Hand-over note: dial vacuum gauge with two adjustable electric limit contacts

I visited a builder of pumping stations for roughing and utility vacuum lines. His operators read the vacuum at the pump, and the same instrument must switch the pump's relay at a low and a high limit. There is no auxiliary supply at the gauge. He and similar customers would take 10,000 a year, at a middle price.

- **Reading:** -100 to 0 kPa, class 1.5, divisions of 2 kPa. Nominal size 160, to match the gauges beside it.
- **Contacts:** one common feed and two circuits, for relay coils up to 40 VA at up to 380 V AC, fused at 1 A. Each limit must be settable over at least 85 kPa of the scale, and the two as close as 10 kPa. A contact must reopen within 4 kPa of its setting.
- **Setting:** by hand from the front with the gauge closed, with no push above 15 N.
- **Process connection:** pointing down, M20x1.5 with a 6 x 5 mm spigot, sealed on a washer in his gauge cock. His fitters use a 17 mm spanner.
- **Electrical connection:** on the back, EN 175301-803 form A, three poles and earth, blades 18 mm apart. Pole 1 is common, 2 low, 3 high.
- **Room:** at most 235 mm high from the end of the stem, and 150 mm deep with the cable plug on. The gauge hangs on its stem alone, so at most 0.9 kg with the plug.
- **Environment:** indoors and in unheated sheds in the far north, -60 to +60 °C, IP40. The gas is clean, dry air or nitrogen, up to 150 °C.
- **Verification:** every two years. The inspector opens the gauge, then closes it with a seal wire.

We are an instrument works with moulding, painting, welding, turning, press work, milling, gear cutting, spring winding and soldering. Foundries, platers, laser cutters and makers of standard parts are within reach.

# The design

**What the vacuum has to drive**

1. **Load cases.** Without a supply, the vacuum must move the pointer and work the contacts. Full vacuum loads the sensing element with 0.1 MPa from outside. The contacts see 1 A; I lay out the insulation for 380 V. The hand gives at most 15 N. Class 1.5 allows an error of 1.5 kPa. I spread the scale over 270°, so 1 kPa is 2.7°.

2. **A Bourdon tube senses.** A transmitter with relays needs a supply. A capsule that moves 1.5 mm would turn 0.05 mm of wear into 3.3% of span; at 4.7 mm it is 1.1%. The tube is phosphor bronze, a flat oval of 18 x 6 mm with a 0.2 mm wall, bent to 54 mm radius over 245°. Taken as a straight oval, its narrow ends bend most: 0.05 x (8.9² - 40.3) = 1.9 N·mm per mm, where 40.3 mm² is the wall's mean squared distance from the centre. That gives 6 x 1.9 / 0.2² = about 290 MPa, against some 500 MPa proof stress for hard strip. Fatigue over the pump's cycles is still to be worked out. I estimate a curl of 4.65°; at 58 mm from the arc's centroid the link pin moves 58 x 0.081 = 4.7 mm.

3. **The movement turns 4.7 mm into 270°.** A sector of 198 teeth to the full circle drives an 18-tooth pinion, module 0.3, ratio 11. The sector swings 270 / 11 = 24.5°, or 0.428 rad, and an 11 mm tail needs 0.428 x 11 = 4.7 mm. The link stays within 17° of square to the tail, so evenly spaced ticks serve. The tail's slot lets the link screw sit at 9 to 13 mm, which takes tubes that move 3.9 to 5.6 mm. A hairspring keeps teeth and link on one flank.

**Switching an ampere with a fraction of a newton-millimetre**

4. **Magnetic snap contacts.** I estimate 0.11 to 0.18 N·mm from the hairspring to turn the pointer back to zero. A small snap switch that needs 0.2 N at 25 mm takes 5 N·mm and would stop it. Plain creeping contacts need almost nothing, but they arc. So two balanced arms follow an insulating pin on the pointer, each pressed by a beryllium copper spiral. Near the limit a 2 x 2 mm ferrite magnet pulls the arm shut, and the pointer travels on. The magnet sits in an adjustable screw, 0.4 mm behind its tip. Its hold must stay under what the movement returns. The high screw stands 0.2 mm out of its tab, so its magnet is 0.8 mm from the shut arm's armature and holds about 5.5 mN x 21 mm = 0.115 N·mm. Near zero the hairspring's 0.11, plus 0.02 from the high spiral and less 0.04 from the low one, leaves only 0.09 N·mm, and a low magnet as near as the high one would hold 0.025 too much. So the low screw sits flush with its tab, which puts its magnet 0.2 mm farther off. The pull goes with field times gradient; at the armature's centre, 1.8 mm from the magnet instead of 1.6, I work out 17.7 mT x 18.6 mT/mm instead of 21.9 x 24.6, or 0.61 of the pull. The low magnet then holds 0.61 x 0.115 = 0.07 N·mm. That costs 0.045 / 25 = 1.8 mN of contact force.

5. **Live parts stay apart.** The arms turn on plastic hubs on a ceramic axle, so the axle joins no circuits. The common feed runs through bridge and stud to both set pointers; each arm is fed through its own spiral. No wire crosses a joint.

6. **The contact unit stands in front of the dial.** Its moving parts need about 35 mm of depth. Behind the dial they would lengthen the pinion shaft by as much and hide the contacts. In front, the set pointers read on the same scale, and a raised acrylic cover clears them. A carrier of PBT-GF30 V0 is centred on two 6 mm pilots.

**Setting limits through a closed cover**

7. **One knob serves both limits.** Pressed 3 mm, it lowers a G10 finger beside a set pointer's pin, which it then overlaps by 1.8 mm; released, the finger clears the pin by 1.2 mm. The finger is 0.4 mm thick, so it bends if it lands on a pin. The spring has 0.5 mm wire, 5.1 mm mean diameter and three active coils: 70,000 x 0.5⁴ / (8 x 5.1³ x 3) = 1.4 N/mm, so 8.2 N at 6 mm compression. A separate wave washer holds each set pointer against a fixed collar, so one does not drag the other.

8. **The limits cannot cross.** Their legs meet 20.7° apart (2 x atan 5.2/28.5), which is 7.7 kPa. The bridge stops the pins 8.3° beyond each end of the scale.

**Hanging it all on the stem**

9. **The brass socket is the frame.** It carries tube, movement, dial and contacts, and a 4 mm steel support joins it to the case. The spanner square lies below the case, so tightening does not load the sheet. A 3 mm drilling leads to the tube.

10. **The case is drawn from 0.6 mm steel.** Wall and floor are about 40,100 mm², so 189 g. Cast aluminium with 2 mm walls would weigh 217 g. The case mouth is turned in 3 mm as a seat for the foam gasket, which is squeezed from 3 to 2 mm. A rubber seal closes the stem hole.

**Making 10,000 a year**

- Case and bezel: drawn, then pierced; drawing radii of 2 to 4 mm. Nuts, earth stud, tie anchor and seal lugs are welded on before paint.
- Movement plates, link, sector, set pointers, bridge, strips, arms: blanked, one thickness each, pivot holes reamed. Sector and pinion are hobbed.
- Socket, shafts, posts, pointer hub: turned; the socket is then milled and tapped.
- Small metal pins and shoulder screws: cold headed, without undercuts.
- Carrier, cover, insulating hubs, driving pin, bush, knob, connector block, rating plate: injection moulded, with draft and a flat for the gate where it matters.
- Bourdon tube: bent to one radius. Stem seal: press moulded. Gasket: die cut. Spirals: coiled from flat wire. Finger: routed. Dial: cut from sheet, ticks marked, painted.
- Bought: connector and plug, screws, nuts, inserts, ceramic axle, magnets, silver-nickel contacts, wave washers, O-ring, grommet, sleeving, tags.

**Order of assembly**

1. Solder the tube to the socket and the tip piece to the tube; wash and leak test.
2. Build the movement; screw it and the support to the socket; fit the link.
3. Fit stem seal, grommet, connector block and the bench-wired connector to the case; connect earth.
4. Tilt the measuring system 16°, pass its stem through the seal and drive three rear screws.
5. Bring the leads through the dial, fit dial and pointer, calibrate.
6. Screw on the contact unit, slide the fork tags under their screws, set the magnets and lacquer them.
7. Fit cover with knob, then bezel; test switching, insulation and earth; seal.

**Check against the brief**

| Target | Verdict |
|---|---|
| -100 to 0 kPa, 2 kPa divisions | met: 50 divisions over 270°; figures and unit aren't in the model yet |
| Class 1.5 | to be tested; the contact spirals may take 0.8 kPa of the 1.5, and 0.05 mm of wear would add 1.1, so the wear in two years must be worked out |
| Nominal size 160 | met: bezel 160 mm |
| 40 VA, 380 V, 1 A | to be tested; contact force is only a few mN, so heating and welding at 1 A must be calculated first |
| Each limit over 85 kPa | met: (270 + 8.3 - 20.7) / 2.7 = 95 kPa |
| Limits 10 kPa apart | met: 7.7 kPa |
| Reopens within 4 kPa | to be tested, estimate up to 3.5 kPa; near zero the low magnet holds 0.07 N·mm against the 0.09 that the movement returns |
| Push up to 15 N | to be tested: the spring takes 8.2 N, and the O-ring's friction adds to it |
| Stem, 17 mm square, connector | met: M20x1.5, spigot 6 x 5 mm; 17 mm across flats; form A, blades 18 mm apart, 1 common, 2 low, 3 high |
| Height 235 mm | met: 209 mm over the top bezel screw |
| Depth 150 mm | met: about 135 mm, plug screw to knob |
| Mass 0.9 kg | met by estimate: 0.81 kg with plug |
| IP40; -60 to +60 °C; gas at 150 °C | to be tested; EPDM is usually good to about -50 °C, so stem seal and gasket need a proven grade or silicone |
| Opening and seal wire | met: three bezel screws, one lug each on case and bezel |
| 10,000 a year | the processes above suit it; hours per gauge and capacity aren't worked out yet |
| Middle price | not costed |

Weak spots still open:
- Even with the low magnet deeper, its hold lies close to what the movement returns near zero, as the low contact's spiral works against the hairspring. If the hold exceeds what is left, the low contact reopens too late, so every magnet screw is set and lacquered. Pivot friction must fit in the 0.02 N·mm left, or the hairspring must be stiffer.
- With the low limit at its end stop, its magnet screw comes within 2.4 mm of the feed strip. The gap needed at 380 V must be settled; the stop can come in by 8.3°, which still leaves the high limit 92 kPa of the scale.
- The stud has 0.6 mm beyond its clip groove, less than the clip standard asks; it carries only 10 N. That end must grow and the bridge move forward, as the front hub is only 0.1 mm away.
- The tied leads come within about 2 mm of the tube at full vacuum. If their slack can close that, the plate tie must move.

design.py (build123d, millimetres) builds the pieces and their assembly, and ends with product, the parts list, where each made piece names the folder of its shop programs. Part 1 of 2:

FILE: design.py
"""Electrocontact dial vacuum gauge, 160 mm, -100 to 0 kPa, with two magnetic limit contacts (version V)."""
from collections import namedtuple
from math import acos, asin, atan2, cos, degrees, dist, pi, radians, sin, tan

from build123d import *


# Gauge frame: seen from the dial, x to the right, y up, z from the back of the case toward the reader.
AXIS_HEIGHT = 127
GAUGE = Plane((0, 0, AXIS_HEIGHT), x_dir=(-1, 0, 0), z_dir=(0, 1, 0)).location
UP, DOWN = (Align.CENTER, Align.CENTER, Align.MIN), (Align.CENTER, Align.CENTER, Align.MAX)

# A sheet piece in the flat: corners (x, y, radius), holes (d, x, y), windows (corners), and bends from the base outward.
Sheet = namedtuple("Sheet", "t corners holes windows bends", defaults=((), ()))
Bend = namedtuple("Bend", "start end angle radius")  # the flange lies to the left of the line
# A spiral spring: its strip's width, its half turns, the radius of its coils, and the degrees by which it is tighter (-: wider) when free.
Spiral = namedtuple("Spiral", "w halves coil preload")
# A contact lead: its blade and its tag, then its free length and the points that it is led through, in the connector block and before the dial.
Lead = namedtuple("Lead", "net colour pin tag in_block block_way in_loop loop_way")


def polar(r, angle):
    return r * cos(radians(angle)), r * sin(radians(angle))


def heading(v):
    return degrees(atan2(v.Y, v.X))


def k_factor(radius, t):
    return 0.38 if radius <= t else 0.43 if radius <= 3 * t else 0.5


def allowance(angle, radius, t):
    return radians(abs(angle)) * (radius + k_factor(radius, t) * t)


def oblong(x0, x1, width, r):
    return [(x0, -width / 2, r), (x1, -width / 2, r), (x1, width / 2, r), (x0, width / 2, r)]


# Housing
SHELL_T, CASE_D, CASE_TOP = 0.6, 158.4, 38
RIM_H, RIM_FOOT, RIM_CREST, DRAW_R = 3, 69.5, 74, 3
LIP_W, LIP_R = 3, 1.4
WELD_NUT_FLATS, WELD_NUT_H, WELD_NUT_PILOT, WELD_NUT_RIM = 7.5, 2.5, 4.5, 0.5  # DIN 929 M3, for the bezel screws
RIB_AT, RIB_SPAN, RIB_W, RIB_H, RIB_R = 43.5, 106, 10, 2.5, 4
CASE_SCREWS = [(0, 0), (-10.5, -47), (10.5, -47)]
BEZEL_D, BEZEL_OPENING, BEZEL_Z, BEZEL_R = 160, 146.5, 19, 2
BEZEL_SCREWS, BEZEL_SCREW_Z, BEZEL_HOLE = (90, -30, 210), 24, 3.4
LUG_ANGLE, LUG_W, LUG_L, LUG_H, LUG_Z = -36, 3.5, 5, 1.7, (14, 26)
FLANGE_Z, FLANGE_T, FLANGE_D, GATE_FLAT = 40, 2.5, 157.4, 78.2  # room to swell in the bezel
GASKET_D, GASKET_BORE, GASKET_T = FLANGE_D, 151, 3
COVER_D, COVER_TOP, COVER_WALL, COVER_R, COVER_DRAFT = 145.4, 81, 1.8, 3, 1.5
BLOCK_Y, BLOCK_W, BLOCK_H, BLOCK_SEAT = 50.5, 33, 13, 9
BASE_W, BASE_T, BASE_RECESS, BASE_PITCH, BLADE_PITCH, BLADE_L = 30, 4.5, 2.3, 22, 18, 10.5  # EN 175301-803 form A
BLADES = [Rot(Z=angle) * Pos(X=BLADE_PITCH / 2) for angle in (0, 180, 90, 270)]  # 1 common, 2 low, 3 high, earth
BASE_SCREWS = [(i * BASE_PITCH / 2, BLOCK_Y + j * BASE_PITCH / 2) for i in (1, -1) for j in (-1, 1)]
BLADE_T, BLADE_TAIL, BLADE_EYE, NUT_CAP = 0.8, 4, 2.5, [(6.4, 3.3)]  # solder lugs and a closed centre nut behind the base
GROMMET_Y, GROMMET_D, TAG_T, TAG_EYE, WIRE_EYE = 44, 10, 0.3, 10.5, 1.4
EARTH_AT, EARTH_STUD, LOCK_WASHER = (12, 12), [(4.5, 1), (2.7, 1), (3, 4)], [(6.2, 0.8)]
STEM_Z, STEM_HOLE, SEAL_D, SEAL_LIP, SEAL_SQUEEZE = 14, 25, 27.5, 1, 0.25
CASE_HOLES = [(GROMMET_D, 0, GROMMET_Y), *[(4.5, *p) for p in CASE_SCREWS], *[(2.9, *p) for p in BASE_SCREWS]]
CASE_WALL_HOLES = [(STEM_HOLE, 270, STEM_Z), *[(WELD_NUT_PILOT, angle, BEZEL_SCREW_Z) for angle in BEZEL_SCREWS]]
BEZEL_WALL_HOLES = [(BEZEL_HOLE, angle, BEZEL_SCREW_Z) for angle in BEZEL_SCREWS]
NOTCH_R = SEAL_D / 2 + 0.5
BEZEL_NOTCH = [(BEZEL_Z - 0.5, -NOTCH_R), (STEM_Z + NOTCH_R, -9, 4), (STEM_Z + NOTCH_R, 9, 4), (BEZEL_Z - 0.5, NOTCH_R)]  # (z, x)
PLUG_AT, PLUG_DEPTH = (110.5, -12, 126), 28

# Socket, measured from the spigot's tip: M20x1.5 with a 6 x 5 spigot, EN 837-1 and GOST 25164
STEM_THREAD, STEM_PITCH, SPIGOT_D, SPIGOT_L, THREAD_END, RELIEF_D = 20, 1.5, 6, 5, 24, 17.7
SQUARE, SQUARE_FROM, SQUARE_TO, SQUARE_TURN, NECK_D = 17, 28, 40, 45, 21
NECK_TO, SOCKET_D, SOCKET_L, BORE_D = 52, 22, 101, 3
LEDGE_FROM, BACK_FROM, SEAT_FLOOR, SOLDER_GAP = 79, 75.5, 3, 0.1
SOCKET_SCREWS, COUNTERSINK = [(0, -31), (0, -42)], 6.7

# Bourdon tube: flat oval; full vacuum curls it by CURL about the centroid of its arc
TUBE_W, TUBE_H, TUBE_WALL, TUBE_R, TUBE_ARC, TUBE_END, CURL = 18, 6, 0.2, 54, 245, 6, 4.65
COIL = Vector(-SEAT_FLOOR - TUBE_END, 0)
CURL_AT = COIL + polar(TUBE_R * sin(radians(TUBE_ARC / 2)) / radians(TUBE_ARC / 2), 270 - TUBE_ARC / 2)
TIP = Pos(COIL) * Rot(Z=270 - TUBE_ARC) * Pos(TUBE_R, -TUBE_END)

# Movement
MODULE, PINION_TEETH, SECTOR_TEETH, BACKLASH, MESH_PLAY = 0.3, 18, 198, 0.04, 0.05
PLATE_Z, PLATE_T, POST_L, SECTOR_Z, SECTOR_T, HAIRSPRING_Z = 15.5, 1.5, 10, 23.5, 1, 20
ARBOR_ANGLE, TEETH_ANGLE, TEETH_SPAN, TAIL, TIP_EYE = -35, 138, 36, 11, (-11, 3.5)
PIVOT_D, JOURNAL_D, PIVOT_PLAY, END_PLAY, LEAD_IN, FACE_W = 2, 2.5, 0.05, 0.1, 0.3, 4
EYE_D, SPAN_SLOT, TAPER_D, TAPER = 3.5, 6, 2.4, 1 / 20  # the pointer is pushed onto the taper with 40 N
ZERO_ANGLE, SWEEP = -45, 270
RATIO = SECTOR_TEETH / PINION_TEETH
SECTOR_R = MODULE * (SECTOR_TEETH / 2 + 1)
SECTOR_ANGLE = ARBOR_ANGLE + 180 - TEETH_ANGLE + SWEEP / RATIO / 2
ARBOR_AT = polar(MODULE * (PINION_TEETH + SECTOR_TEETH) / 2 + MESH_PLAY, ARBOR_ANGLE)
TIP_PIN, TAIL_PIN = (TIP * Pos(TIP_EYE)).position, Vector(ARBOR_AT) + polar(TAIL, SECTOR_ANGLE)
LINK_L, LINK_Z = (TIP_PIN - TAIL_PIN).length, SECTOR_Z + SECTOR_T
SPIRAL_T, SPIRAL_IN, SPIRAL_OUT = 0.05, 2.2, 8
# The hairspring gives 0.11 to 0.18 N mm, a contact spiral 0.017 to 0.038. All three open as the vacuum deepens:
# the low spiral is fitted wound up and drives its arm up the scale, the other two pull toward zero.
HAIRSPRING, HIGH_SPIRAL, LOW_SPIRAL = Spiral(2, 10, 7.4, 450), Spiral(0.5, 12, 5.5, 225), Spiral(0.5, 12, 5.5, -225 - SWEEP)
POST_D, HAIRSPRING_ANGLE = 5, ARBOR_ANGLE + 195  # its outer end laps the first post
POSTS = [polar(SPIRAL_OUT + POST_D / 2, ARBOR_ANGLE + 180), (22, -30)]

# Dial and pointer
DIAL_D, DIAL_T, STANDOFF_L = 148, 0.6, 14
DIAL_Z = PLATE_Z + PLATE_T + STANDOFF_L
FACE_Z = DIAL_Z + DIAL_T
DIVISIONS, TICK_DEPTH = 50, 0.3
TICKS = [(1, 62, 67, 0.6), (5, 60, 67, 0.6), (10, 56.5, 63.5, 2)]  # at every nth division: from, to, width
FOOT_Y = -41.5
FEET = [(-15.5, FOOT_Y), (15.5, FOOT_Y)]
PILOT_D, PILOT_HOLE = 6, 6.1  # the standoffs' pilots centre dial and contact unit on the movement
POINTER_Z, POINTER_L, POINTER_TAIL, NEEDLE_W, DRIVE_AT, DRIVE_D = 33.5, 64, 27.5, 1, 11, 2.4
PIN_D, STOP_R = 1.5, 59
WIRE_WAY, WIRE_Y = 8.5, -42  # the spigot under the contact carrier; its bore passes a sleeved tag beside two leads
STOP_AT = polar(STOP_R, ZERO_ANGLE - degrees(asin((NEEDLE_W + PIN_D) / 2 / STOP_R)))
DIAL_HOLES = [(5, 0, 0), (PIN_D + 0.1, *STOP_AT), (WIRE_WAY + 0.5, 0, WIRE_Y), *[(PILOT_HOLE + 0.1, *p) for p in FEET]]

# Contact unit
FOOT_L, FOOT_W, FOOT_T, COLUMN_W, COLUMN_KNEE, COLUMN_END, COLUMN_Z, BRIDGE_Z = 42, 11, 3, 16, -24, -38, 38.5, 66.8
GROOVE_W, GROOVE_PITCH, GROOVE_DEPTH = 3, 5, 6.2
TERMINAL_Y, TERMINAL_Z, BRIDGE_W, BRIDGE_SCREWS = -33, (48.2, 59.6), 13, [(0, -15), (0, -27)]
BOOT_FROM, BOOT_L, BOOT_D, BOOT_R, TAG_W = 5.2, 15, 4, 9, 3
TAG_L = TAG_EYE + TAG_W / 2
BOOT_ARC = degrees((BOOT_FROM + BOOT_L - TAG_L) / BOOT_R)  # past its tag, each sleeve curves in under the column
TAG_LEANS = (6, 24, -10)  # toward the dial: high, low, common
BRIDGE_END, LABEL_T, LABEL_POCKET = -40, 1.6, 0.8
BRIDGE_PILOT = (1.8 / 2, 6.8)  # radius and depth
FORK_Y, FORK_W, FORK_H, FORK_FLOOR, FORK_TIP = -17, 3, 3.4, 4.8, 7  # a fork holds each feed strip level
AXLE_Z, AXLE_L, AXLE_SEAT, HUB_PLAY = 38.2, 30, 2.1, 0.2  # the axle is an insulator
WAVE_BORE, WAVE_D, WAVE_T, WAVE_GAP, SHIM_T = 4.2, 8, 0.15, 0.7, 0.5
DISC_D, DISC_T, HUB_R, HUB_PITCH, HUB_Z, AXLE_D = 17, 0.9, 2, 7, 40.5, 2
ARM_Z, SPIRAL_Z, SPIRAL_ANGLE, FEED_WRAP, ARM_WRAP = (42.5, 58.5), (44.8, 56.2), 70, 170, 300
CONTACT_AT, CONTACT_H, ROD_D, ROD_FROM, ROD_L, ROD_LAP = 25, 1, HUB_R - DRIVE_D / 2, 6, 20, 6.5
FEED_W, ARM_T, ARM_W, WEIGHT_ANGLE = 1.2, 0.2, 1.2, 185
MAGNET_AT, MAGNET, ARMATURE, ARMATURE_BORE = 21, [(2, 2)], [(1.6, 2)], ROD_D + 0.1
HOLDER_D, HOLDER_PITCH, HOLDER_L, HOLDER_BORE = 3.5, 0.35, 4, 2.1  # the magnet screw sets the snap, about 3% of span
MAGNET_RECESS = 0.4  # the magnet lies behind the screw's tip, so that the low one pulls less than the hairspring
MAGNET_OUT = (0.2, 0)  # how far the screw's tip stands out of its tab: high, low
HIGH_ANGLE, LOW_ANGLE, SET_Z, SET_T, SET_L, SET_PIN = -43, 221, (63.9, 65.3), 0.8, 66, (15.5, -2.2)
SET_PIN_D, SET_PIN_TOP = 2, 73.8
LEG_AT, LEG_FROM, LEG_TO, BLADE_Z = 28.5, 1.3, 5.2, 37.5
TAB_FACE = DRIVE_D / 2 - CONTACT_H

# Wiring: silicone-insulated for -60 C; the contacts carry 1 A at most, at up to 380 V. No wire crosses a joint.
WIRE, EARTH_WIRE, AMPS = "0.35 mm2 silicone 600 V", "0.75 mm2 silicone 600 V", 1
LEADS = [Lead("COM", "brown", 1, 3, 16, [(-4.5, 47.5, -5.5)], 35, [(-1, -43.5, 35.5), (-0.5, -50, 37.5), (1.5, -53.5, 41)]),
         Lead("LOW", "yellow", 2, 2, 16, [(4.5, 47.5, -5.5)], 41, [(0.5, -41.5, 37), (2.5, -48, 41.5), (0, -53, 47)]),
         Lead("HIGH", "red", 3, 1, 19, [(0, 55, -4.8), (0, 50, -4.4)], 41, [(2, -44, 36), (3, -53, 37), (-0.5, -56.5, 41.5)])]
ANCHOR_W, ANCHOR_L, ANCHOR_H, ANCHOR_FOOT = 4, 6, 3.2, 5  # takes a 2.5 mm cable tie
LOOM_D, LOOM_ANGLE = 4.1, 240  # the sleeved leads leave the grommet away from the tube, between the base nuts
LOOM_FROM, LOOM_TO = (-1, GROMMET_Y + 0.5, 3.5), (-1, WIRE_Y + 1.5, DIAL_Z - 4)
CASE_TIE, PLATE_TIE = Vector(0, GROMMET_Y) + polar(22, LOOM_ANGLE), Vector(-18.5, -24)
TIE_SLOT = [(PLATE_TIE.X + x, PLATE_TIE.Y + y, r) for x, y, r in oblong(2.5, 4.5, 4, 0.8)]
LOOM_L, LOOM_WAY = (23, 58, 29), [(-19, 8, 11), (-20, -6, 20)]  # before, between and after the ties; it rises beside the rear plate
EARTH_L, EARTH_WAY = 38, [(2, GROMMET_Y - 1.5, 2), (6, 35, 10)]  # a slack arch, so that a pull reaches it last

# Setting knob
KNOB_D, KNOB_H, KNOB_FLUTES, KNOB_POCKET, BUSH_FLANGE, FINGER_ANGLE = 18, 5, 12, 1.5, 1.5, -67
FINGER_L, FINGER_W, FINGER_T, SLEEVE_FROM, SLEEVE_L, SLEEVE_T = 20, 4, 0.4, 5.5, 18, 0.4  # an insulating leaf: it gives if it lands on a pin
STROKE, BUSH_THREAD, BUSH_PITCH, BUSH_L, BUSH_BORE, SPINDLE_FLATS = 3, 10, 0.75, 5.2, 4.2, 2.5
FINGER_Z = COVER_TOP - BUSH_L - FINGER_T
SPRING_D, SPRING_WIRE, SPRING_SEAT = 5.6, 0.5, 2
SPRING_Z, SPRING_L = COVER_TOP + BUSH_FLANGE - SPRING_SEAT, SPRING_SEAT + STROKE + KNOB_POCKET
SLOT_W, SLOT_DEPTH, KNURL_D = 0.6, 0.6, 4.6

# Round pieces: (diameter, length) from the rear end
POST = [(4, 0.5), (3, PLATE_T), (POST_D, POST_L), (3, PLATE_T), (4, 0.5)]
PIVOT = (PIVOT_D - PIVOT_PLAY, PLATE_T)
ARBOR = [PIVOT, (5, 6.4), (EYE_D - 0.02, SECTOR_T), (4.2, 0.4), (2.8, 2), PIVOT]
PINION = [PIVOT, (2 * SPIRAL_IN, 4.9), (MODULE * (PINION_TEETH + 2), FACE_W), (4, 0.9),
          (JOURNAL_D - PIVOT_PLAY, 3.5), (JOURNAL_D - PIVOT_PLAY, 4)]  # the last step tapers
POINTER_HUB = [(3.6, 1.5), (5.5, 0.6), (3.6, 0.5), (4.5, 0.5)]  # a lifter goes under the flange
LINK_SCREW = [(2, 3.5), (EYE_D - PIVOT_PLAY, 1), (5, 1.2)]  # M2 with a shoulder for the link
STANDOFF = [(5.8, 0.6), (4.4, PLATE_T), (7.5, STANDOFF_L), (PILOT_D, DIAL_T + FOOT_T - 0.3)]
STANDOFF_TAP, STANDOFF_DRILL = 9, 12  # M4
STUD = [(4, 0.6), (3.2, 0.65), (4, SHIM_T + WAVE_GAP + SET_T - 0.05), (7.5, 0.6), (4, SET_T + WAVE_GAP), (3.2, 1), (4.2, 0.5)]
SPINDLE = [(4.8, 0.5), (4, FINGER_T), (4, 3.1), (2.6, 1.5), (4, 6.6), (KNURL_D, 2.5), (7, 1.2)]
DRIVING_PIN = [(2.8, 0.6), (1.6, 0.5), (3.2, 1), (DRIVE_D, 25)]
HIGH_PIN, LOW_PIN = ([(3, 0.5), (SET_PIN_D, SET_T), (3.8, 0.5), (SET_PIN_D, SET_PIN_TOP - z - SET_T - 0.5)] for z in SET_Z)
ZERO_STOP = [(2.3, 0.4), (PIN_D, DIAL_T), (3, 0.5), (PIN_D, 2.3)]

# Sheet pieces
SUPPORT = Sheet(4, [(-17, -51, 4), (17, -51, 4), (17, -40.5, 4), (6.5, -40.5, 3), (6.5, 6.5, 6), (-6.5, 6.5, 6),
                    (-6.5, -40.5, 3), (-17, -40.5, 4)], [])
LEDGE, BACK = PLATE_Z - STEM_Z, SHELL_T + SUPPORT.t - STEM_Z  # the socket's two flats, from its axis
REAR_PLATE = Sheet(PLATE_T, [(-21, -47, 5), (21, -47, 5), (34, -16, 5), (-9, 14, 5), (-16, 4, 4), (-21, -19, 10)],
                   [(PIVOT_D, 0, 0), (PIVOT_D, *ARBOR_AT), (18, 10, -16), *[(3.1, *p) for p in POSTS],
                    *[(3.4, *p) for p in SOCKET_SCREWS], *[(4.5, *p) for p in FEET]], [TIE_SLOT])
FRONT_PLATE = Sheet(PLATE_T, [(23, -38, 4), (33, -17, 4), (-9, 12.5, 4), (-15.5, 4.5, 4)],
                    [(JOURNAL_D, 0, 0), (PIVOT_D, *ARBOR_AT), *[(3.1, *p) for p in POSTS]])
SECTOR = Sheet(SECTOR_T, [(TAIL + 5, -3.8, 2.5), (TAIL + 5, 3.8, 2.5), (2, 3.8, 2), polar(SECTOR_R, TEETH_ANGLE - TEETH_SPAN / 2 - 0.5),
                          (*polar(SECTOR_R / cos(radians(TEETH_SPAN / 2)), TEETH_ANGLE), SECTOR_R),
                          polar(SECTOR_R, TEETH_ANGLE + TEETH_SPAN / 2 + 0.5), (-3, -3.8, 4)],
               [(EYE_D, 0, 0), (8, *polar(19, TEETH_ANGLE))],
               [oblong(TAIL - SPAN_SLOT / 2, TAIL + SPAN_SLOT / 2, 2.1, 1)])  # the slot sets the span
LINK = Sheet(0.8, oblong(-3.4, LINK_L + 3.4, 6.4, 3), [(EYE_D, 0, 0), (EYE_D, LINK_L, 0)])
SADDLE_R = HUB_R + ARM_T
SADDLE, WEIGHT_L, WEIGHT_W = SADDLE_R / cos(radians(45)), 7.2, 9.4
WEIGHT_SIDE = [(0.5, SADDLE - 0.5, 0.6), (0.5, WEIGHT_W / 2, 0.6), (WEIGHT_L, WEIGHT_W / 2, 2.5)]
COUNTERWEIGHT = Sheet(ARM_W, [(SADDLE, 0, SADDLE_R), *[(x, -y, r) for x, y, r in WEIGHT_SIDE], *WEIGHT_SIDE[::-1]], [])  # balances a contact arm
POINTER_SIDE = [(-POINTER_TAIL, 9, 2), (-8, 2.5, 3), (0, 5.5, 6), (7, 2.6, 3), (56, NEEDLE_W / 2, 0), (POINTER_L, NEEDLE_W / 2, 0.3)]
POINTER = Sheet(0.5, [(x, -y, r) for x, y, r in POINTER_SIDE] + POINTER_SIDE[::-1], [(3.7, 0, 0), (1.7, DRIVE_AT, 0)])
FINGER_SIDE = [(-4, 3.5, 3), (3, 3.5, 2), (4.5, FINGER_W / 2, 1), (FINGER_L, FINGER_W / 2, 1)]
FINGER = Sheet(FINGER_T, [(x, -y, r) for x, y, r in FINGER_SIDE] + FINGER_SIDE[::-1], [], [oblong(-2.2, 2.2, SPINDLE_FLATS + 0.05, 0.8)])


def tie_anchor_sheet(r=0.6):
    """A bridge on two feet, which are spot welded to the case floor"""
    bend, knee = allowance(90, r, SHELL_T), ANCHOR_L / 2 - SHELL_T - r
    ankle = knee + bend + ANCHOR_H - 2 * (SHELL_T + r)
    end = ankle + bend + ANCHOR_FOOT
    return Sheet(SHELL_T, oblong(-end, end, ANCHOR_W, 1), [], [],
                 [Bend((side * (x + bend / 2), side * ANCHOR_W / 2), (side * (x + bend / 2), -side * ANCHOR_W / 2), angle, r)
                  for side in (1, -1) for x, angle in [(knee, -90), (ankle, 90)]])


def seal_lug_sheet(r=0.5):
    """A bridge for the seal wire."""  # projection welded to the wall, not lanced from it
    bend, knee = allowance(90, r, SHELL_T), LUG_L / 2 - SHELL_T - r
    end = knee + bend + LUG_H - SHELL_T - r
    return Sheet(SHELL_T, oblong(-end, end, LUG_W, 0), [], [],
                 [Bend((side * (knee + bend / 2), side * LUG_W / 2), (side * (knee + bend / 2), -side * LUG_W / 2), -90, r) for side in (1, -1)])


def tip_piece_sheet(t=0.5, r=0.4):
    """An arm with an eye, and a cap that folds round the tube's end"""
    bend, inside = allowance(90, r, t), TUBE_H + 4 * SOLDER_GAP
    knee, root = -inside / 2 - t - r, r - SOLDER_GAP / 2
    x0 = knee + bend + 0.3
    x1, across = x0 + TUBE_W + 0.6, root - bend - (inside - 2 * r)
    far, eye_end = across - bend - (TUBE_END - root), TIP_EYE[0] - 3
    return Sheet(t, [(eye_end, 1, 2), (x0, 1, 0.25), (x0, far, 0.5), (x1, far, 0.5), (x1, TUBE_END, 0.5), (eye_end, TUBE_END, 2)],
                 [(2.1, *TIP_EYE)], [],
                 [Bend((knee + bend / 2, TUBE_END), (knee + bend / 2, 1), -90, r),
                  *[Bend((x1, y - bend / 2), (x0, y - bend / 2), 90, r) for y in (root, across)]])


def bridge_sheet(t=1, r=1):
    """The front plate of the contact unit; its ear is the common terminal"""
    bend, half, knee = allowance(90, r, t), BRIDGE_W / 2, COLUMN_W / 2 - r
    rear, front = (knee + bend + BRIDGE_Z - r - z for z in TERMINAL_Z)
    ear = [(half, 3.4, 0.4), (front + 3.4, 3.4, 0.5), (front + 3.4, 1, 0.5), (rear - 3.4, 1, 0.5), (rear - 3.4, 3.4, 0.5), (rear + 3.4, 3.4, 0.5)]
    return Sheet(t, [(-half, BRIDGE_END, 0.5), (half, BRIDGE_END, 0.5), *[(x, TERMINAL_Y - y, c) for x, y, c in ear],
                     *[(x, TERMINAL_Y + y, c) for x, y, c in ear[::-1]], (half, half, 6.4), (-half, half, 6.4)],
                 [(3.3, 0, 0), *[(2.4, *p) for p in BRIDGE_SCREWS], (3.4, front, TERMINAL_Y), (3.4, rear, TERMINAL_Y)], [],
                 [Bend((knee + bend / 2, TERMINAL_Y + 3.4), (knee + bend / 2, TERMINAL_Y - 3.4), -90, r)])


def feed_strip_sheet(t=0.4, r=1, lean=20, back=65):
    """From a terminal screw up the column, inside the driving pin's path and over the hubs to the spiral's outer end."""
    y0, y1 = (TERMINAL_Z[0] - SPIRAL_Z[0] + side * FEED_W / 2 for side in (-1, 1))
    knee, onto = Vector(-COLUMN_W / 2, COLUMN_KNEE), Vector(polar(SPIRAL_OUT, 180 + back - lean))
    elbow = Axis(knee, polar(1, 90 - lean)).intersect(Axis(onto, polar(1, 90 + back - lean)))
    at_knee, at_elbow = r * tan(radians(lean / 2)), (r + t) * tan(radians(back / 2))
    x, bends = 0, []
    for run, angle, radius in [(COLUMN_KNEE - TERMINAL_Y - at_knee, -lean, r), ((elbow - knee).length - at_knee - at_elbow, back, r),
                               ((onto - elbow).length - at_elbow, -FEED_WRAP, SPIRAL_OUT)]:
        bend = allowance(angle, radius, t)
        x += run + bend
        bends.append(Bend((x - bend / 2, y1), (x - bend / 2, y0), angle, radius))
    return Sheet(t, [(-3, -2.7, 1), (3, -2.7, 1), (3, y0, 1), (x + 0.5, y0), (x + 0.5, y1), (-3, y1, 1)], [(3.2, 0, 0)], [], bends)


def contact_arm_sheet(clip=(-3.7, 1.7)):
    """A short blade that carries the contact rod; its root is curled round the hub, and the spiral sits on its longer side."""
    bend, end = allowance(ARM_WRAP, HUB_R, ARM_T), ROD_FROM + ROD_LAP
    near, far = ([(-bend - 0.2, edge, 0), (0.6, edge, 0.3), (1, y, 0.4), (end, y, 0.3)] for edge, y in zip(clip, (-ARM_W / 2, ARM_W / 2)))
    return Sheet(ARM_T, near + far[::-1], [], [], [Bend(*[(-bend / 2, edge) for edge in clip], -ARM_WRAP, HUB_R)])


def set_pointer_sheet(low, r=0.8, half=2.6, blade=2.2):
    """Ring, pin lobe, a leg down to the dial with the contact tab, and the blade. The low one is of the other hand."""
    bend, hand, top = allowance(90, r, SET_T), -1 if low else 1, SET_Z[low] - r
    leg = LEG_AT - r + bend
    ankle, tab = leg + top - (BLADE_Z + SET_T + r), leg + top - ARM_Z[low]
    tip, root = ankle + bend + SET_L - (LEG_AT + SET_T + r), TAB_FACE + r - bend
    contact, magnet, tab_end = (root - (LEG_AT - r - x) for x in (CONTACT_AT, MAGNET_AT, MAGNET_AT - half))
    px, py = SET_PIN
    corners = [(-4.5, -4.5, 4.4), (3, -4.5, 3), (7, -2.5, 3), (px - 3.5, py, 1), (px - 2.2, py - 2.4, 2), (px + 2.2, py - 2.4, 2),
               (px + 3, 0.2, 1), (LEG_AT - 2, LEG_FROM, 0), (tab - half, LEG_FROM, 0.25), (tab - half, tab_end, 1), (tab + half, tab_end, 1),
               (tab + half, LEG_FROM, 0.25), (ankle + 2.5, LEG_FROM, 1), (ankle + 7, -blade, 2), (tip, -0.9, 0.25),
               (tip, 0.9, 0.25), (ankle + 8, blade, 2), (ankle + 4, LEG_TO, 2),
               (LEG_AT - 2, LEG_TO, 0), (7, 4, 3), (3, 4.5, 3), (-4.5, 4.5, 4.4)]
    lines = [([(leg - bend / 2, LEG_TO), (leg - bend / 2, LEG_FROM)], -90), ([(ankle + bend / 2, LEG_TO), (ankle + bend / 2, LEG_FROM)], 90),
             ([(tab + half, root + bend / 2), (tab - half, root + bend / 2)], -90)]
    return Sheet(SET_T, [(x, hand * y, c) for x, y, c in corners[::hand]],
                 [(HOLDER_D, tab, hand * magnet), (4.15, 0, 0), (SET_PIN_D + 0.1, px, hand * py), (1.6, tab, hand * contact)], [],
                 [Bend(*[(x, hand * y) for x, y in ends[::hand]], angle, r) for ends, angle in lines])


TIP_PIECE, BRIDGE, FEED_STRIP, CONTACT_ARM = tip_piece_sheet(), bridge_sheet(), feed_strip_sheet(), contact_arm_sheet()
SEAL_LUG, TIE_ANCHOR = seal_lug_sheet(), tie_anchor_sheet()
HIGH_SET_POINTER, LOW_SET_POINTER = set_pointer_sheet(False), set_pointer_sheet(True)


# Features that many pieces share
def profile(corners):
    """A closed sketch through corners (x, y) or (x, y, radius)."""
    with BuildSketch() as sketch:
        with BuildLine():
            Polyline([c[:2] for c in corners], close=True)
        make_face()
        for r in {c[2] for c in corners if any(c[2:])}:
            fillet([v for v in sketch.vertices() for c in corners if c[2:] == (r,) and dist(c[:2], (v.X, v.Y)) < 1e-6], r)
    return sketch.sketch


def revolved(corners):
    with BuildPart() as body:
        with BuildSketch(Plane.XZ):
            add(profile(corners))
        revolve(axis=Axis.Z)
    return body.part


def stepped(steps, bore=0, lead_in=(0, 0)):
    """A round piece that stands on z = 0, with a chamfer at either end."""
    with BuildPart() as body:
        for n, (d, length) in enumerate(steps):
            with Locations((0, 0, height(steps[:n]))):
                Cylinder(d / 2, length, align=UP)
        for end, size in zip((0, -1), lead_in):
            if size:
                chamfer(body.edges().sort_by(Axis.Z)[end], size)
        if bore:
            Hole(bore / 2)
    return body.part


def height(steps):
    return sum(length for _, length in steps)


def folded(flat, bend, t):
    """A sketched bend: the flange swings about the bend's axis, and the bend zone becomes an arc."""
    line, span = Line(bend.start, bend.end), allowance(bend.angle, bend.radius, t)
    out = Vector(0, 0, 1).cross(line % 0)
    root = line @ 0.5 - out * span / 2 + (0, 0, t / 2)
    axis = Axis(root + (0, 0, (bend.radius + t / 2) * (1 if bend.angle > 0 else -1)), line % 0)
    with BuildPart() as cut:
        add(flat)
        with BuildSketch(Plane(root, x_dir=line % 0, z_dir=out)) as section:
            Rectangle(line.length, t)
        extrude(amount=span, mode=Mode.SUBTRACT)
    base, flange = sorted(cut.solids(), key=lambda s: s.distance_to(root))
    with BuildPart() as bent:
        add(base)
        revolve(section.sketch.face(), axis if bend.angle > 0 else -axis, abs(bend.angle))
        add(flange.translate(-out * span).rotate(axis, bend.angle))
    return bent.part


def stamped(sheet):
    with BuildPart() as flat:
        with BuildSketch():
            add(profile(sheet.corners))
            for window in sheet.windows:
                add(profile(window), mode=Mode.SUBTRACT)
            for d, x, y in sheet.holes:
                with Locations((x, y)):
                    Circle(d / 2, mode=Mode.SUBTRACT)
        extrude(amount=sheet.t)
    part = flat.part
    for bend in reversed(sheet.bends):
        part = folded(part, bend, sheet.t)
    return part


def tooth_gap(teeth):
    """The gap between two 20 degree involute teeth, on the x axis."""
    pitch = MODULE * teeth / 2

    def flank(r):
        roll = acos(min(1, pitch * cos(radians(20)) / r))
        return polar(r, degrees((pi * MODULE + BACKLASH) / 4 / pitch + tan(roll) - roll - tan(radians(20))) + 20)

    upper = [flank(pitch + MODULE * n) for n in (-1.25, 0, 1.25)]
    lower = [(x, -y) for x, y in upper]
    with BuildSketch() as gap:
        with BuildLine():
            ThreePointArc(lower)
            Line(lower[2], upper[2])
            ThreePointArc(upper)
            Line(upper[0], lower[0])
        make_face()
    return gap.sketch


def on_wall(angle, z, d):
    """A plane that looks outward from a round wall."""
    return Plane((*polar(d / 2, angle), z), x_dir=(0, 0, 1), z_dir=polar(1, angle))


# Housing
def case_form(inset, top=CASE_TOP):
    """The solid within the case's outer skin (inset 0) or its inner skin (inset SHELL_T)."""
    shift, wall, slope = inset * tan(atan2(RIM_H, RIM_CREST - RIM_FOOT) / 2), CASE_D / 2 - inset, atan2(RIB_H, RIB_W / 2)
    ridge = profile([(-RIB_W, 1), (-RIB_W, inset), (-RIB_W / 2 + inset * tan(slope / 2), inset, RIB_R + inset),
                     (0, inset / cos(slope) - RIB_H, RIB_R - inset), (RIB_W / 2 - inset * tan(slope / 2), inset, RIB_R + inset), (RIB_W, inset), (RIB_W, 1)])
    with BuildPart() as rib:
        with BuildSketch(Plane.XZ.rotated((0, 0, -RIB_SPAN / 2))):
            with Locations((RIB_AT, 0)):
                add(ridge)
        revolve(axis=Axis.Z, revolution_arc=RIB_SPAN)
        for side in 1, -1:
            end = polar(RIB_AT, side * RIB_SPAN / 2)
            with BuildSketch(Plane(end, x_dir=end, z_dir=polar(1, side * RIB_SPAN / 2 - 90))):
                add(ridge)
                split(bisect_by=Plane.YZ)
            revolve(axis=Axis(end, (0, 0, side)), revolution_arc=180)
    with BuildPart() as form:
        add(revolved([(0, inset), (RIM_FOOT + shift, inset, DRAW_R + inset), (RIM_CREST + shift, inset - RIM_H, DRAW_R - inset),
                      (wall, inset - RIM_H, DRAW_R - inset), (wall, top), (0, top)]))
        with PolarLocations(0, 2):
            add(rib.part)
    return form.part


def drawn_case(top):
    with BuildPart() as cup:
        add(case_form(0, top))
        add(case_form(SHELL_T, top), mode=Mode.SUBTRACT)
        with BuildSketch():
            for d, x, y in CASE_HOLES:
                with Locations((x, y)):
                    Circle(d / 2)
        extrude(amount=SHELL_T, mode=Mode.SUBTRACT)
        for d, angle, z in CASE_WALL_HOLES:
            with Locations(on_wall(angle, z, CASE_D)):
                Hole(d / 2, 3)
    return cup.part


def make_case():
    """The rim is curled in as a seat for the gasket."""
    wall, root, under = CASE_D / 2, CASE_TOP - 2 * LIP_R, CASE_TOP - SHELL_T
    with BuildPart() as case:
        add(drawn_case(root))
        add(revolved([(wall - SHELL_T, root), (wall, root), (wall, CASE_TOP, LIP_R), (wall - LIP_W, CASE_TOP), (wall - LIP_W, under),
                      (wall - SHELL_T, under, LIP_R - SHELL_T)]))
    return case.part


def bezel_form(inset, bottom=BEZEL_Z):
    wall, top = BEZEL_D / 2 - inset, FLANGE_Z + FLANGE_T + SHELL_T - inset
    return revolved([(0, bottom), (wall, bottom), (wall, top, BEZEL_R + SHELL_T - inset), (0, top)])


def make_bezel():
    with BuildPart() as ring:
        add(bezel_form(0))
        add(bezel_form(SHELL_T), mode=Mode.SUBTRACT)
        Hole(BEZEL_OPENING / 2)
        with BuildSketch(Plane.ZX):
            add(profile(BEZEL_NOTCH))
        extrude(amount=BEZEL_D, dir=(0, -1, 0), mode=Mode.SUBTRACT)
        for d, angle, z in BEZEL_WALL_HOLES:
            with Locations(on_wall(angle, z, BEZEL_D)):
                Hole(d / 2, 3)
    return ring.part


def make_seal_lug():
    return stamped(SEAL_LUG)


def make_tie_anchor():
    return stamped(TIE_ANCHOR)


def make_cover():
    top, foot = COVER_TOP - FLANGE_Z, COVER_D / 2
    head = foot - top * tan(radians(COVER_DRAFT))
    hole = BUSH_THREAD / 2 + 0.15
    with BuildPart() as cover:
        add(revolved([(foot - COVER_WALL, 0, 1), (FLANGE_D / 2, 0), (FLANGE_D / 2, FLANGE_T, BEZEL_R), (foot, FLANGE_T, 0.3),
                      (head, top, COVER_R), (hole, top), (hole, top - COVER_WALL), (head - COVER_WALL, top - COVER_WALL, COVER_R - COVER_WALL)]))
        with Locations((0, -GATE_FLAT)):
            Box(FLANGE_D, 2, FLANGE_T, align=(Align.CENTER, Align.MAX, Align.MIN), mode=Mode.SUBTRACT)  # a flat for the gate
    return cover.part


def make_cover_gasket():
    return stepped([(GASKET_D, GASKET_T)], GASKET_BORE)


def make_stem_seal():
    """A grommet whose two lips follow the case wall"""
    outside, inside = CASE_D / 2, CASE_D / 2 - SHELL_T
    with BuildPart() as seal:
        for d, r0, r1 in (SEAL_D, outside, outside + SEAL_LIP), (STEM_HOLE, inside, outside), (SEAL_D, inside - SEAL_LIP, inside):
            with BuildPart():
                with BuildSketch(Plane.XZ):
                    with Locations((0, outside)):
                        Circle(r1)
                        Circle(r0, mode=Mode.SUBTRACT)
                extrude(amount=SEAL_D, both=True)
                Cylinder(d / 2, SEAL_D, mode=Mode.INTERSECT)
        Hole(NECK_D / 2 - SEAL_SQUEEZE)
    return seal.part


def make_connector_block():
    with BuildPart() as block:
        with BuildSketch():
            RectangleRounded(BLOCK_W, BLOCK_W, 4)
        extrude(amount=BLOCK_H, taper=1)
        with BuildSketch(Plane.XY.offset(BLOCK_H)):
            RectangleRounded(BASE_W + 0.4, BASE_W + 0.4, 2.8)
        extrude(amount=BLOCK_SEAT - BLOCK_H, taper=1, mode=Mode.SUBTRACT)
        for turn in 0, 90:  # room for the wires
            with BuildSketch():
                RectangleRounded(BASE_W - 1, 16, 2, rotation=turn)
            extrude(amount=BLOCK_H, taper=1, mode=Mode.SUBTRACT)
        with GridLocations(BASE_PITCH, BASE_PITCH, 2, 2):
            Cone(3.8 / 2, 3 / 2, BLOCK_SEAT, align=UP, mode=Mode.SUBTRACT)
    return block.part


# Measuring system
def make_socket():
    """Stands on its spigot, with the movement's ledge toward +y and the tube's seat toward +x."""
    seat = AXIS_HEIGHT - TUBE_R
    with BuildPart() as socket:
        add(stepped([(SPIGOT_D, SPIGOT_L), (STEM_THREAD, THREAD_END - SPIGOT_L), (RELIEF_D, SQUARE_FROM - THREAD_END),
                     (STEM_THREAD, SQUARE_TO - SQUARE_FROM), (NECK_D, NECK_TO - SQUARE_TO), (SOCKET_D, SOCKET_L - NECK_TO)], lead_in=(0.3, 0)))
        chamfer(socket.edges().filter_by_position(Axis.Z, SPIGOT_L, SPIGOT_L).sort_by(SortBy.LENGTH)[-1], 1)
        with BuildSketch(Plane.XY.offset(SQUARE_FROM)):
            Circle(SOCKET_D)
            Rectangle(SQUARE, SQUARE, rotation=SQUARE_TURN, mode=Mode.SUBTRACT)
        extrude(amount=SQUARE_TO - SQUARE_FROM, mode=Mode.SUBTRACT)
        for y, z, side in (LEDGE, LEDGE_FROM, Align.MIN), (BACK, BACK_FROM, Align.MAX):
            with Locations((0, y, z)):
                Box(SOCKET_D, SOCKET_D, SOCKET_L, align=(Align.CENTER, side, Align.MIN), mode=Mode.SUBTRACT)
        with BuildSketch(Plane.YZ.offset(SEAT_FLOOR)):
            with Locations((0, seat)):
                SlotOverall(TUBE_W + 2 * SOLDER_GAP, TUBE_H + 2 * SOLDER_GAP)
        extrude(amount=SOCKET_D, mode=Mode.SUBTRACT)
        Cylinder(BORE_D / 2, seat + BORE_D, align=UP, mode=Mode.SUBTRACT)
        with Locations(Location((0, 0, seat), (0, 90, 0))):
            Cylinder(BORE_D / 2, SOCKET_D, align=UP, mode=Mode.SUBTRACT)
        with Locations([Location((x, 0, AXIS_HEIGHT + y), (90, 0, 0)) for x, y in SOCKET_SCREWS]):
            Hole(3 / 2)  # M3
    return socket.part


def make_bourdon_tube():
    with BuildPart() as tube:
        with BuildLine():
            bow = CenterArc((0, 0), TUBE_R, 270, -TUBE_ARC)
            Line((TUBE_END, -TUBE_R), bow @ 0)
            Line(bow @ 1, bow @ 1 + (bow % 1) * TUBE_END)
        with BuildSketch(Plane.YZ.offset(TUBE_END)):
            with Locations((-TUBE_R, 0)):
                SlotOverall(TUBE_W, TUBE_H, rotation=90)
                SlotOverall(TUBE_W - 2 * TUBE_WALL, TUBE_H - 2 * TUBE_WALL, rotation=90, mode=Mode.SUBTRACT)
        sweep()
    return tube.part


def make_support():
    with BuildPart() as support:
        add(stamped(SUPPORT))
        with Locations(CASE_SCREWS):
            Hole(4 / 2)  # M4
        with Locations([Location(p, (180, 0, 0)) for p in SOCKET_SCREWS]):
            CounterSinkHole(3.4 / 2, COUNTERSINK / 2, counter_sink_angle=90)
    return support.part


def make_sector():
    pitch = 360 / SECTOR_TEETH
    gaps = round(TEETH_SPAN / pitch)
    with BuildPart() as sector:
        add(stamped(SECTOR))
        with BuildSketch():
            with PolarLocations(0, gaps, TEETH_ANGLE - (gaps - 1) * pitch / 2, gaps * pitch):
                add(tooth_gap(SECTOR_TEETH))
        extrude(amount=SECTOR_T, mode=Mode.SUBTRACT)
    return sector.part


def make_pinion_shaft():
    d, length = PINION[-1]
    with BuildPart() as shaft:
        add(stepped(PINION[:-1], lead_in=(LEAD_IN, 0)))
        with Locations((0, 0, height(PINION[:-1]))):
            Cone(d / 2, (d - TAPER * length) / 2, length, align=UP)
        with BuildSketch(Plane.XY.offset(height(PINION[:2]))):
            with PolarLocations(0, PINION_TEETH, 180 / PINION_TEETH):
                add(tooth_gap(PINION_TEETH))
        extrude(amount=FACE_W, mode=Mode.SUBTRACT)
    return shaft.part


def spiral_crossings(spring):
    """Where the strip's middle crosses the x axis: evenly out to the last coil, then in half a turn to the anchor."""
    first = SPIRAL_IN + SPIRAL_T / 2
    step = (spring.coil - first) / (spring.halves - 1)
    return [(-1) ** n * (first + n * step) for n in range(spring.halves)] + [SPIRAL_OUT - SPIRAL_T / 2]


def make_spiral(spring):
    """Hairspring and contact spirals: half turns of growing radius, anticlockwise outward."""
    xs = spiral_crossings(spring)
    with BuildPart() as spiral:
        with BuildSketch():
            with BuildLine():
                for side in -SPIRAL_T / 2, SPIRAL_T / 2:
                    for a, b in zip(xs, xs[1:]):
                        CenterArc(((a + b) / 2, 0), abs(a - b) / 2 + side, 0 if a > b else 180, 180)
                for x in xs[0], xs[-1]:
                    Line((x - SPIRAL_T / 2, 0), (x + SPIRAL_T / 2, 0))
            make_face()
        extrude(amount=spring.w / 2, both=True)
    return spiral.part


def make_dial():
    with BuildPart() as dial:
        Cylinder(DIAL_D / 2, DIAL_T, align=UP)
        for d, x, y in DIAL_HOLES:
            with Locations((x, y)):
                Hole(d / 2)
        with BuildSketch(Plane.XY.offset(DIAL_T)):
            for every, r0, r1, width in TICKS:
                with PolarLocations((r0 + r1) / 2, DIVISIONS // every + 1, ZERO_ANGLE, SWEEP, endpoint=True):
                    Rectangle(r1 - r0, width)
        extrude(amount=-TICK_DEPTH, mode=Mode.SUBTRACT)
    return dial.part


def make_tip_piece():
    return stamped(TIP_PIECE)


def make_link():
    return stamped(LINK)


def make_rear_plate():
    return stamped(REAR_PLATE)


def make_front_plate():
    return stamped(FRONT_PLATE)


def make_pointer():
    return stamped(POINTER)


def make_post():
    return stepped(POST)


def make_arbor():
    return stepped(ARBOR, lead_in=(LEAD_IN, LEAD_IN))


def make_pointer_hub(steps=POINTER_HUB):
    with BuildPart() as hub:
        add(stepped(steps))
        Cone(TAPER_D / 2, (TAPER_D - TAPER * height(steps)) / 2, height(steps), align=UP, mode=Mode.SUBTRACT)
    return hub.part


def make_dial_standoff(steps=STANDOFF):
    with BuildPart() as standoff:
        add(stepped(steps, lead_in=(0, LEAD_IN)))
        with Locations((0, 0, height(steps))):
            Hole(4 / 2, STANDOFF_TAP)  # M4
            Hole(3.3 / 2, STANDOFF_DRILL)
    return standoff.part


def make_zero_stop():
    return stepped(ZERO_STOP)


def slotted(steps):
    with BuildPart() as screw:
        add(stepped(steps))
        with Locations((0, 0, height(steps))):
            Box(steps[-1][0], SLOT_W, SLOT_DEPTH, align=DOWN, mode=Mode.SUBTRACT)
    return screw.part


def make_link_screw():
    return slotted(LINK_SCREW)


# Contact unit
def make_contact_carrier():
    half, nose = COLUMN_W / 2, BRIDGE_SCREWS[0][1] + 5.5
    plan = profile([(-half, COLUMN_END + 0.2), (0, COLUMN_END), (half, COLUMN_END + 0.2), (half, COLUMN_KNEE), (0, nose, 2.6), (-half, COLUMN_KNEE)])
    with BuildPart() as carrier:
        with BuildSketch(Plane.XY.offset(FACE_Z)):
            add(plan)
        extrude(amount=BRIDGE_Z - FACE_Z)
        Cylinder(POINTER_TAIL + 6.5, COLUMN_Z, align=UP, mode=Mode.SUBTRACT)  # the pointer's tail passes under the column
        with BuildPart(mode=Mode.SUBTRACT):
            with BuildSketch(Plane.YZ.offset(half)):
                for z in TERMINAL_Z:
                    with Locations((0, z)):
                        SlotOverall(-2 * (TERMINAL_Y + 4.5), GROOVE_W)
                    with Locations((0, z - GROOVE_PITCH)):
                        Rectangle(-2 * FOOT_Y, GROOVE_W)
            extrude(amount=-GROOVE_DEPTH, taper=1)
            with BuildSketch(Plane.YZ.offset(half)):
                with Locations((0, BRIDGE_Z - GROOVE_W)):
                    Rectangle(-2 * FOOT_Y, GROOVE_W / 2)
            extrude(amount=1.5 - GROOVE_DEPTH, taper=1)  # shallower, beside the bridge screws
            with BuildSketch(Plane.YZ.offset(half)):
                with Locations([(TERMINAL_Y, z) for z in TERMINAL_Z]):
                    Circle(4 / 2)  # for M3 inserts
            extrude(amount=-GROOVE_DEPTH)
            mirror(about=Plane.YZ)
        with BuildPart():
            with BuildSketch(Plane.YZ):
                with Locations([(FORK_Y, z) for z in SPIRAL_Z]):
                    Rectangle(FORK_W, FORK_H)
            extrude(amount=-FORK_TIP, taper=1)
            with Locations([(-FORK_FLOOR, FORK_Y, z) for z in SPIRAL_Z]):
                Box(FORK_TIP, FORK_W, FEED_W + 0.1, align=(Align.MAX, Align.CENTER, Align.CENTER), mode=Mode.SUBTRACT)
        with BuildSketch(Plane.XY.offset(COLUMN_Z)):
            Circle(DISC_D / 2)
            Rectangle(6, DISC_D, align=(Align.CENTER, Align.MAX))
        extrude(amount=HUB_Z - COLUMN_Z)
        with Locations((0, 0, AXLE_Z)):  # a blind seat for the axle
            Cylinder(2.5, 1.8)
            Cylinder(AXLE_SEAT / 2, HUB_Z - AXLE_Z, align=UP, mode=Mode.SUBTRACT)
        with BuildSketch(Plane.XY.offset(FACE_Z)):
            with Locations((0, FOOT_Y)):
                SlotOverall(FOOT_L, FOOT_W)
            with Locations(FEET[0]):
                Circle(PILOT_HOLE / 2, mode=Mode.SUBTRACT)
            with Locations(FEET[1]):
                SlotOverall(PILOT_HOLE + 0.5, PILOT_HOLE, mode=Mode.SUBTRACT)
        extrude(amount=FOOT_T)
        with Locations((0, WIRE_Y, FACE_Z)):
            Cylinder(WIRE_WAY / 2, 2 * DIAL_T, align=DOWN)  # lines the wires' hole in the dial
            Hole(WIRE_WAY / 2 - 1)
        fillet(carrier.edges(Select.LAST).filter_by(GeomType.CIRCLE).sort_by(Axis.Z)[-1], 0.6)  # the leads bend over this rim
        with Locations([(x, y, BRIDGE_Z) for x, y in BRIDGE_SCREWS]):
            Hole(*BRIDGE_PILOT)
    return carrier.part


def make_insulating_hub():
    return stepped([(2 * HUB_R, HUB_PITCH - HUB_PLAY - DISC_T), (DISC_D, DISC_T)], AXLE_D + 0.2)


def make_driving_pin():
    return stepped(DRIVING_PIN, lead_in=(0, LEAD_IN))


def make_stud():
    return stepped(STUD, AXLE_SEAT)


def make_armature():
    return stepped(ARMATURE, ARMATURE_BORE)


def make_counterweight():
    return stamped(COUNTERWEIGHT)


def make_magnet_screw():
    with BuildPart() as holder:
        add(slotted([(HOLDER_D, HOLDER_L)]))
        Cylinder(HOLDER_BORE / 2, MAGNET_RECESS + height(MAGNET), align=UP, mode=Mode.SUBTRACT)
    return holder.part


def make_high_setting_pin():
    return stepped(HIGH_PIN)


def make_low_setting_pin():
    return stepped(LOW_PIN)


def make_rating_plate():
    """Covers the live bridge and stud under the knob's spindle, and shuts the axle in."""
    half = BRIDGE_W / 2 - 0.1
    with BuildPart() as plate:
        with BuildSketch():
            add(profile([(-half, BRIDGE_END, 0.5), (half, BRIDGE_END, 0.5), (half, half, 6), (-half, half, 6)]))
        extrude(amount=LABEL_T)
        Cylinder(2.5, LABEL_POCKET, align=UP, mode=Mode.SUBTRACT)
        with Locations([(x, y, LABEL_T) for x, y in BRIDGE_SCREWS]):
            CounterBoreHole(2.4 / 2, 4.8 / 2, LABEL_POCKET)
    return plate.part


def make_bridge():
    return stamped(BRIDGE)


def make_feed_strip():
    return stamped(FEED_STRIP)


def make_contact_arm():
    return stamped(CONTACT_ARM)


def make_high_set_pointer():
    return stamped(HIGH_SET_POINTER)


def make_low_set_pointer():
    return stamped(LOW_SET_POINTER)

# Setting knob
def make_knob():
    with BuildPart() as knob:
        with BuildSketch():
            Circle(KNOB_D / 2)
        extrude(amount=KNOB_H, taper=1)
        fillet(knob.edges().sort_by(Axis.Z)[-1], 1)
        with PolarLocations(KNOB_D / 2 + 1.4, KNOB_FLUTES, 180 / KNOB_FLUTES):
            Cone(2, 2.1, KNOB_H, align=UP, mode=Mode.SUBTRACT)
        Cylinder(KNOB_D / 2 - 2.5, KNOB_POCKET, align=UP, mode=Mode.SUBTRACT)
        with Locations((0, 0, KNOB_H)):
            CounterBoreHole(KNURL_D / 2, 8 / 2, 1)
    return knob.part


def make_bush():
    with BuildPart() as bush:
        add(stepped([(BUSH_THREAD, BUSH_L), (KNOB_D, BUSH_FLANGE)], lead_in=(0.5, 0.5)))
        with Locations((0, 0, BUSH_L + BUSH_FLANGE)):
            CounterBoreHole(BUSH_BORE / 2, 6 / 2, SPRING_SEAT)
    return bush.part


def make_spindle(steps=SPINDLE):
    """Knurled under its head for the knob; two flats on its tail drive the finger."""
    with BuildPart() as spindle:
        add(slotted(steps))
        with BuildSketch(Plane.XY.offset(height(steps[:-6]))):
            Circle(BUSH_BORE)
            Rectangle(BUSH_THREAD, SPINDLE_FLATS, mode=Mode.SUBTRACT)
        extrude(amount=steps[-6][1], mode=Mode.SUBTRACT)
    return spindle.part


def make_finger():
    return stamped(FINGER)


def make_knob_spring():
    return stepped([(SPRING_D, SPRING_L)], SPRING_D - 2 * SPRING_WIRE)


# Bought parts
def make_pan_screw(d, length, tapping=False):
    across, high = {2.2: (4.2, 1.8), 2.5: (5, 2.1), 3: (5.6, 2.4), 4: (8, 3.1)}[d]
    tip, point = (0.1 * d, 0.8 * d) if tapping else (0.38 * d, 0.12 * d)
    with BuildPart() as screw:
        add(revolved([(0, -length), (tip, -length), (d / 2, point - length), (d / 2, 0), (across / 2, 0), (across / 2, high, 0.55 * high), (0, high)]))
        with BuildSketch(Plane.XZ, Plane.YZ):
            Polygon((-0.55 * d, high), (0, 0.2 * high), (0.55 * d, high), align=None)
        extrude(amount=0.1 * d, both=True, mode=Mode.SUBTRACT)
    return screw.part


def make_countersunk_screw():
    with BuildPart() as screw:
        add(revolved([(0, -8), (1.5, -8), (1.5, 1.5 - COUNTERSINK / 2), (COUNTERSINK / 2, 0), (0, 0)]))
        with BuildSketch():
            RegularPolygon(1, 6, major_radius=False)
        extrude(amount=-1.3, mode=Mode.SUBTRACT)
    return screw.part


def make_hexagon(d, flats, length):
    with BuildPart() as nut:
        with BuildSketch():
            RegularPolygon(flats / 2, 6, major_radius=False)
            Circle(d / 2, mode=Mode.SUBTRACT)
        extrude(amount=length)
    return nut.part


def make_weld_nut():
    """As welded: its projections have melted down onto the round wall, whose inside is at z = 0."""
    inside = CASE_D / 2 - SHELL_T
    with BuildPart() as nut:
        with Locations((0, 0, -WELD_NUT_H)):
            add(make_hexagon(3, WELD_NUT_FLATS, WELD_NUT_H))
        with Locations((0, 0, -inside)):
            Cylinder(inside, 2 * WELD_NUT_FLATS, rotation=(0, 90, 0), mode=Mode.INTERSECT)
        Cylinder(WELD_NUT_PILOT / 2 - 0.05, 2 * WELD_NUT_RIM)
        Hole(3 / 2)
    return nut.part


def make_wave_washer():
    """Two waves, at the working height."""
    wave = (WAVE_GAP - WAVE_T) / 2
    rims = [Edge.make_spline([(*polar(d / 2, a), wave + polar(wave, 2 * a)[0]) for a in range(0, 360, 10)], periodic=True) for d in (WAVE_BORE, WAVE_D)]
    with BuildPart() as washer:
        extrude(Face.make_surface_from_curves(*rims), amount=WAVE_T, dir=(0, 0, 1))
    return washer.part


def make_e_clip():
    with BuildPart() as clip:
        add(stepped([(7, 0.6)], 3.2))
        Box(4, 2.7, 2, align=(Align.MIN, Align.CENTER, Align.CENTER), mode=Mode.SUBTRACT)
    return clip.part


def make_contact_rivet():
    tail = -SET_T - 0.4
    return revolved([(0, tail), (1.1, tail), (1.1, -SET_T), (0.75, -SET_T), (0.75, 0), (1.5, 0), (1.5, CONTACT_H, 0.8), (0, CONTACT_H)])


def make_insert():
    return revolved([(1.5, 0), (1.5, -5), (2, -5), (2, 0)])


def make_grommet(hole, panel, flange):
    side = [(hole / 2 - 1.5, -flange, 0.4), (hole / 2 + 2, -flange, 0.8), (hole / 2 + 2, 0, 0.8), (hole / 2, 0, 0)]
    return revolved(side + [(r, panel - z, c) for r, z, c in side[::-1]])


def make_finger_sleeve():
    """Round sleeving, lying flat on the finger."""
    with BuildPart() as sleeve:
        with BuildSketch(Plane.YZ.offset(SLEEVE_FROM)):
            with Locations((0, FINGER_T / 2)):
                RectangleRounded(FINGER_W + 2 * SLEEVE_T, FINGER_T + 2 * SLEEVE_T, SLEEVE_T)
                Rectangle(FINGER_W, FINGER_T, mode=Mode.SUBTRACT)
        extrude(amount=SLEEVE_L)
    return sleeve.part


def make_solder_tag(fork=False):
    with BuildPart() as tag:
        with BuildSketch():
            Circle(5.5 / 2)
            SlotCenterPoint((TAG_EYE / 2, 0), (TAG_EYE, 0), TAG_W)
            Circle(3.2 / 2, mode=Mode.SUBTRACT)
            with Locations((TAG_EYE, 0)):
                Circle(WIRE_EYE / 2, mode=Mode.SUBTRACT)
            if fork:  # slides under a slackened screw, so that the feed strip stays in place
                Rectangle(5.5, 3.2, align=(Align.MAX, Align.CENTER), mode=Mode.SUBTRACT)
        extrude(amount=TAG_T)
    return tag.part


def make_tag_sleeve():
    """Heat-shrink sleeving over a lead's solder joint; its end is shrunk onto the tag's neck."""
    with BuildPart() as sleeve:
        with BuildSketch(Plane.YZ.offset(BOOT_FROM)):
            with Locations((0, TAG_T / 2)):
                Circle(BOOT_D / 2)
                Rectangle(TAG_W, TAG_T, mode=Mode.SUBTRACT)
        extrude(amount=TAG_L - BOOT_FROM)
        with Locations(Location((TAG_L, 0, TAG_T / 2), (0, 90, 0))):
            Hole(TAG_W / 2 + 0.1, TAG_L - BOOT_FROM - 2)
        revolve(sleeve.faces().sort_by(Axis.X)[-1], Axis((TAG_L, 0, -BOOT_R), (0, 1, 0)), BOOT_ARC)
    return sleeve.part
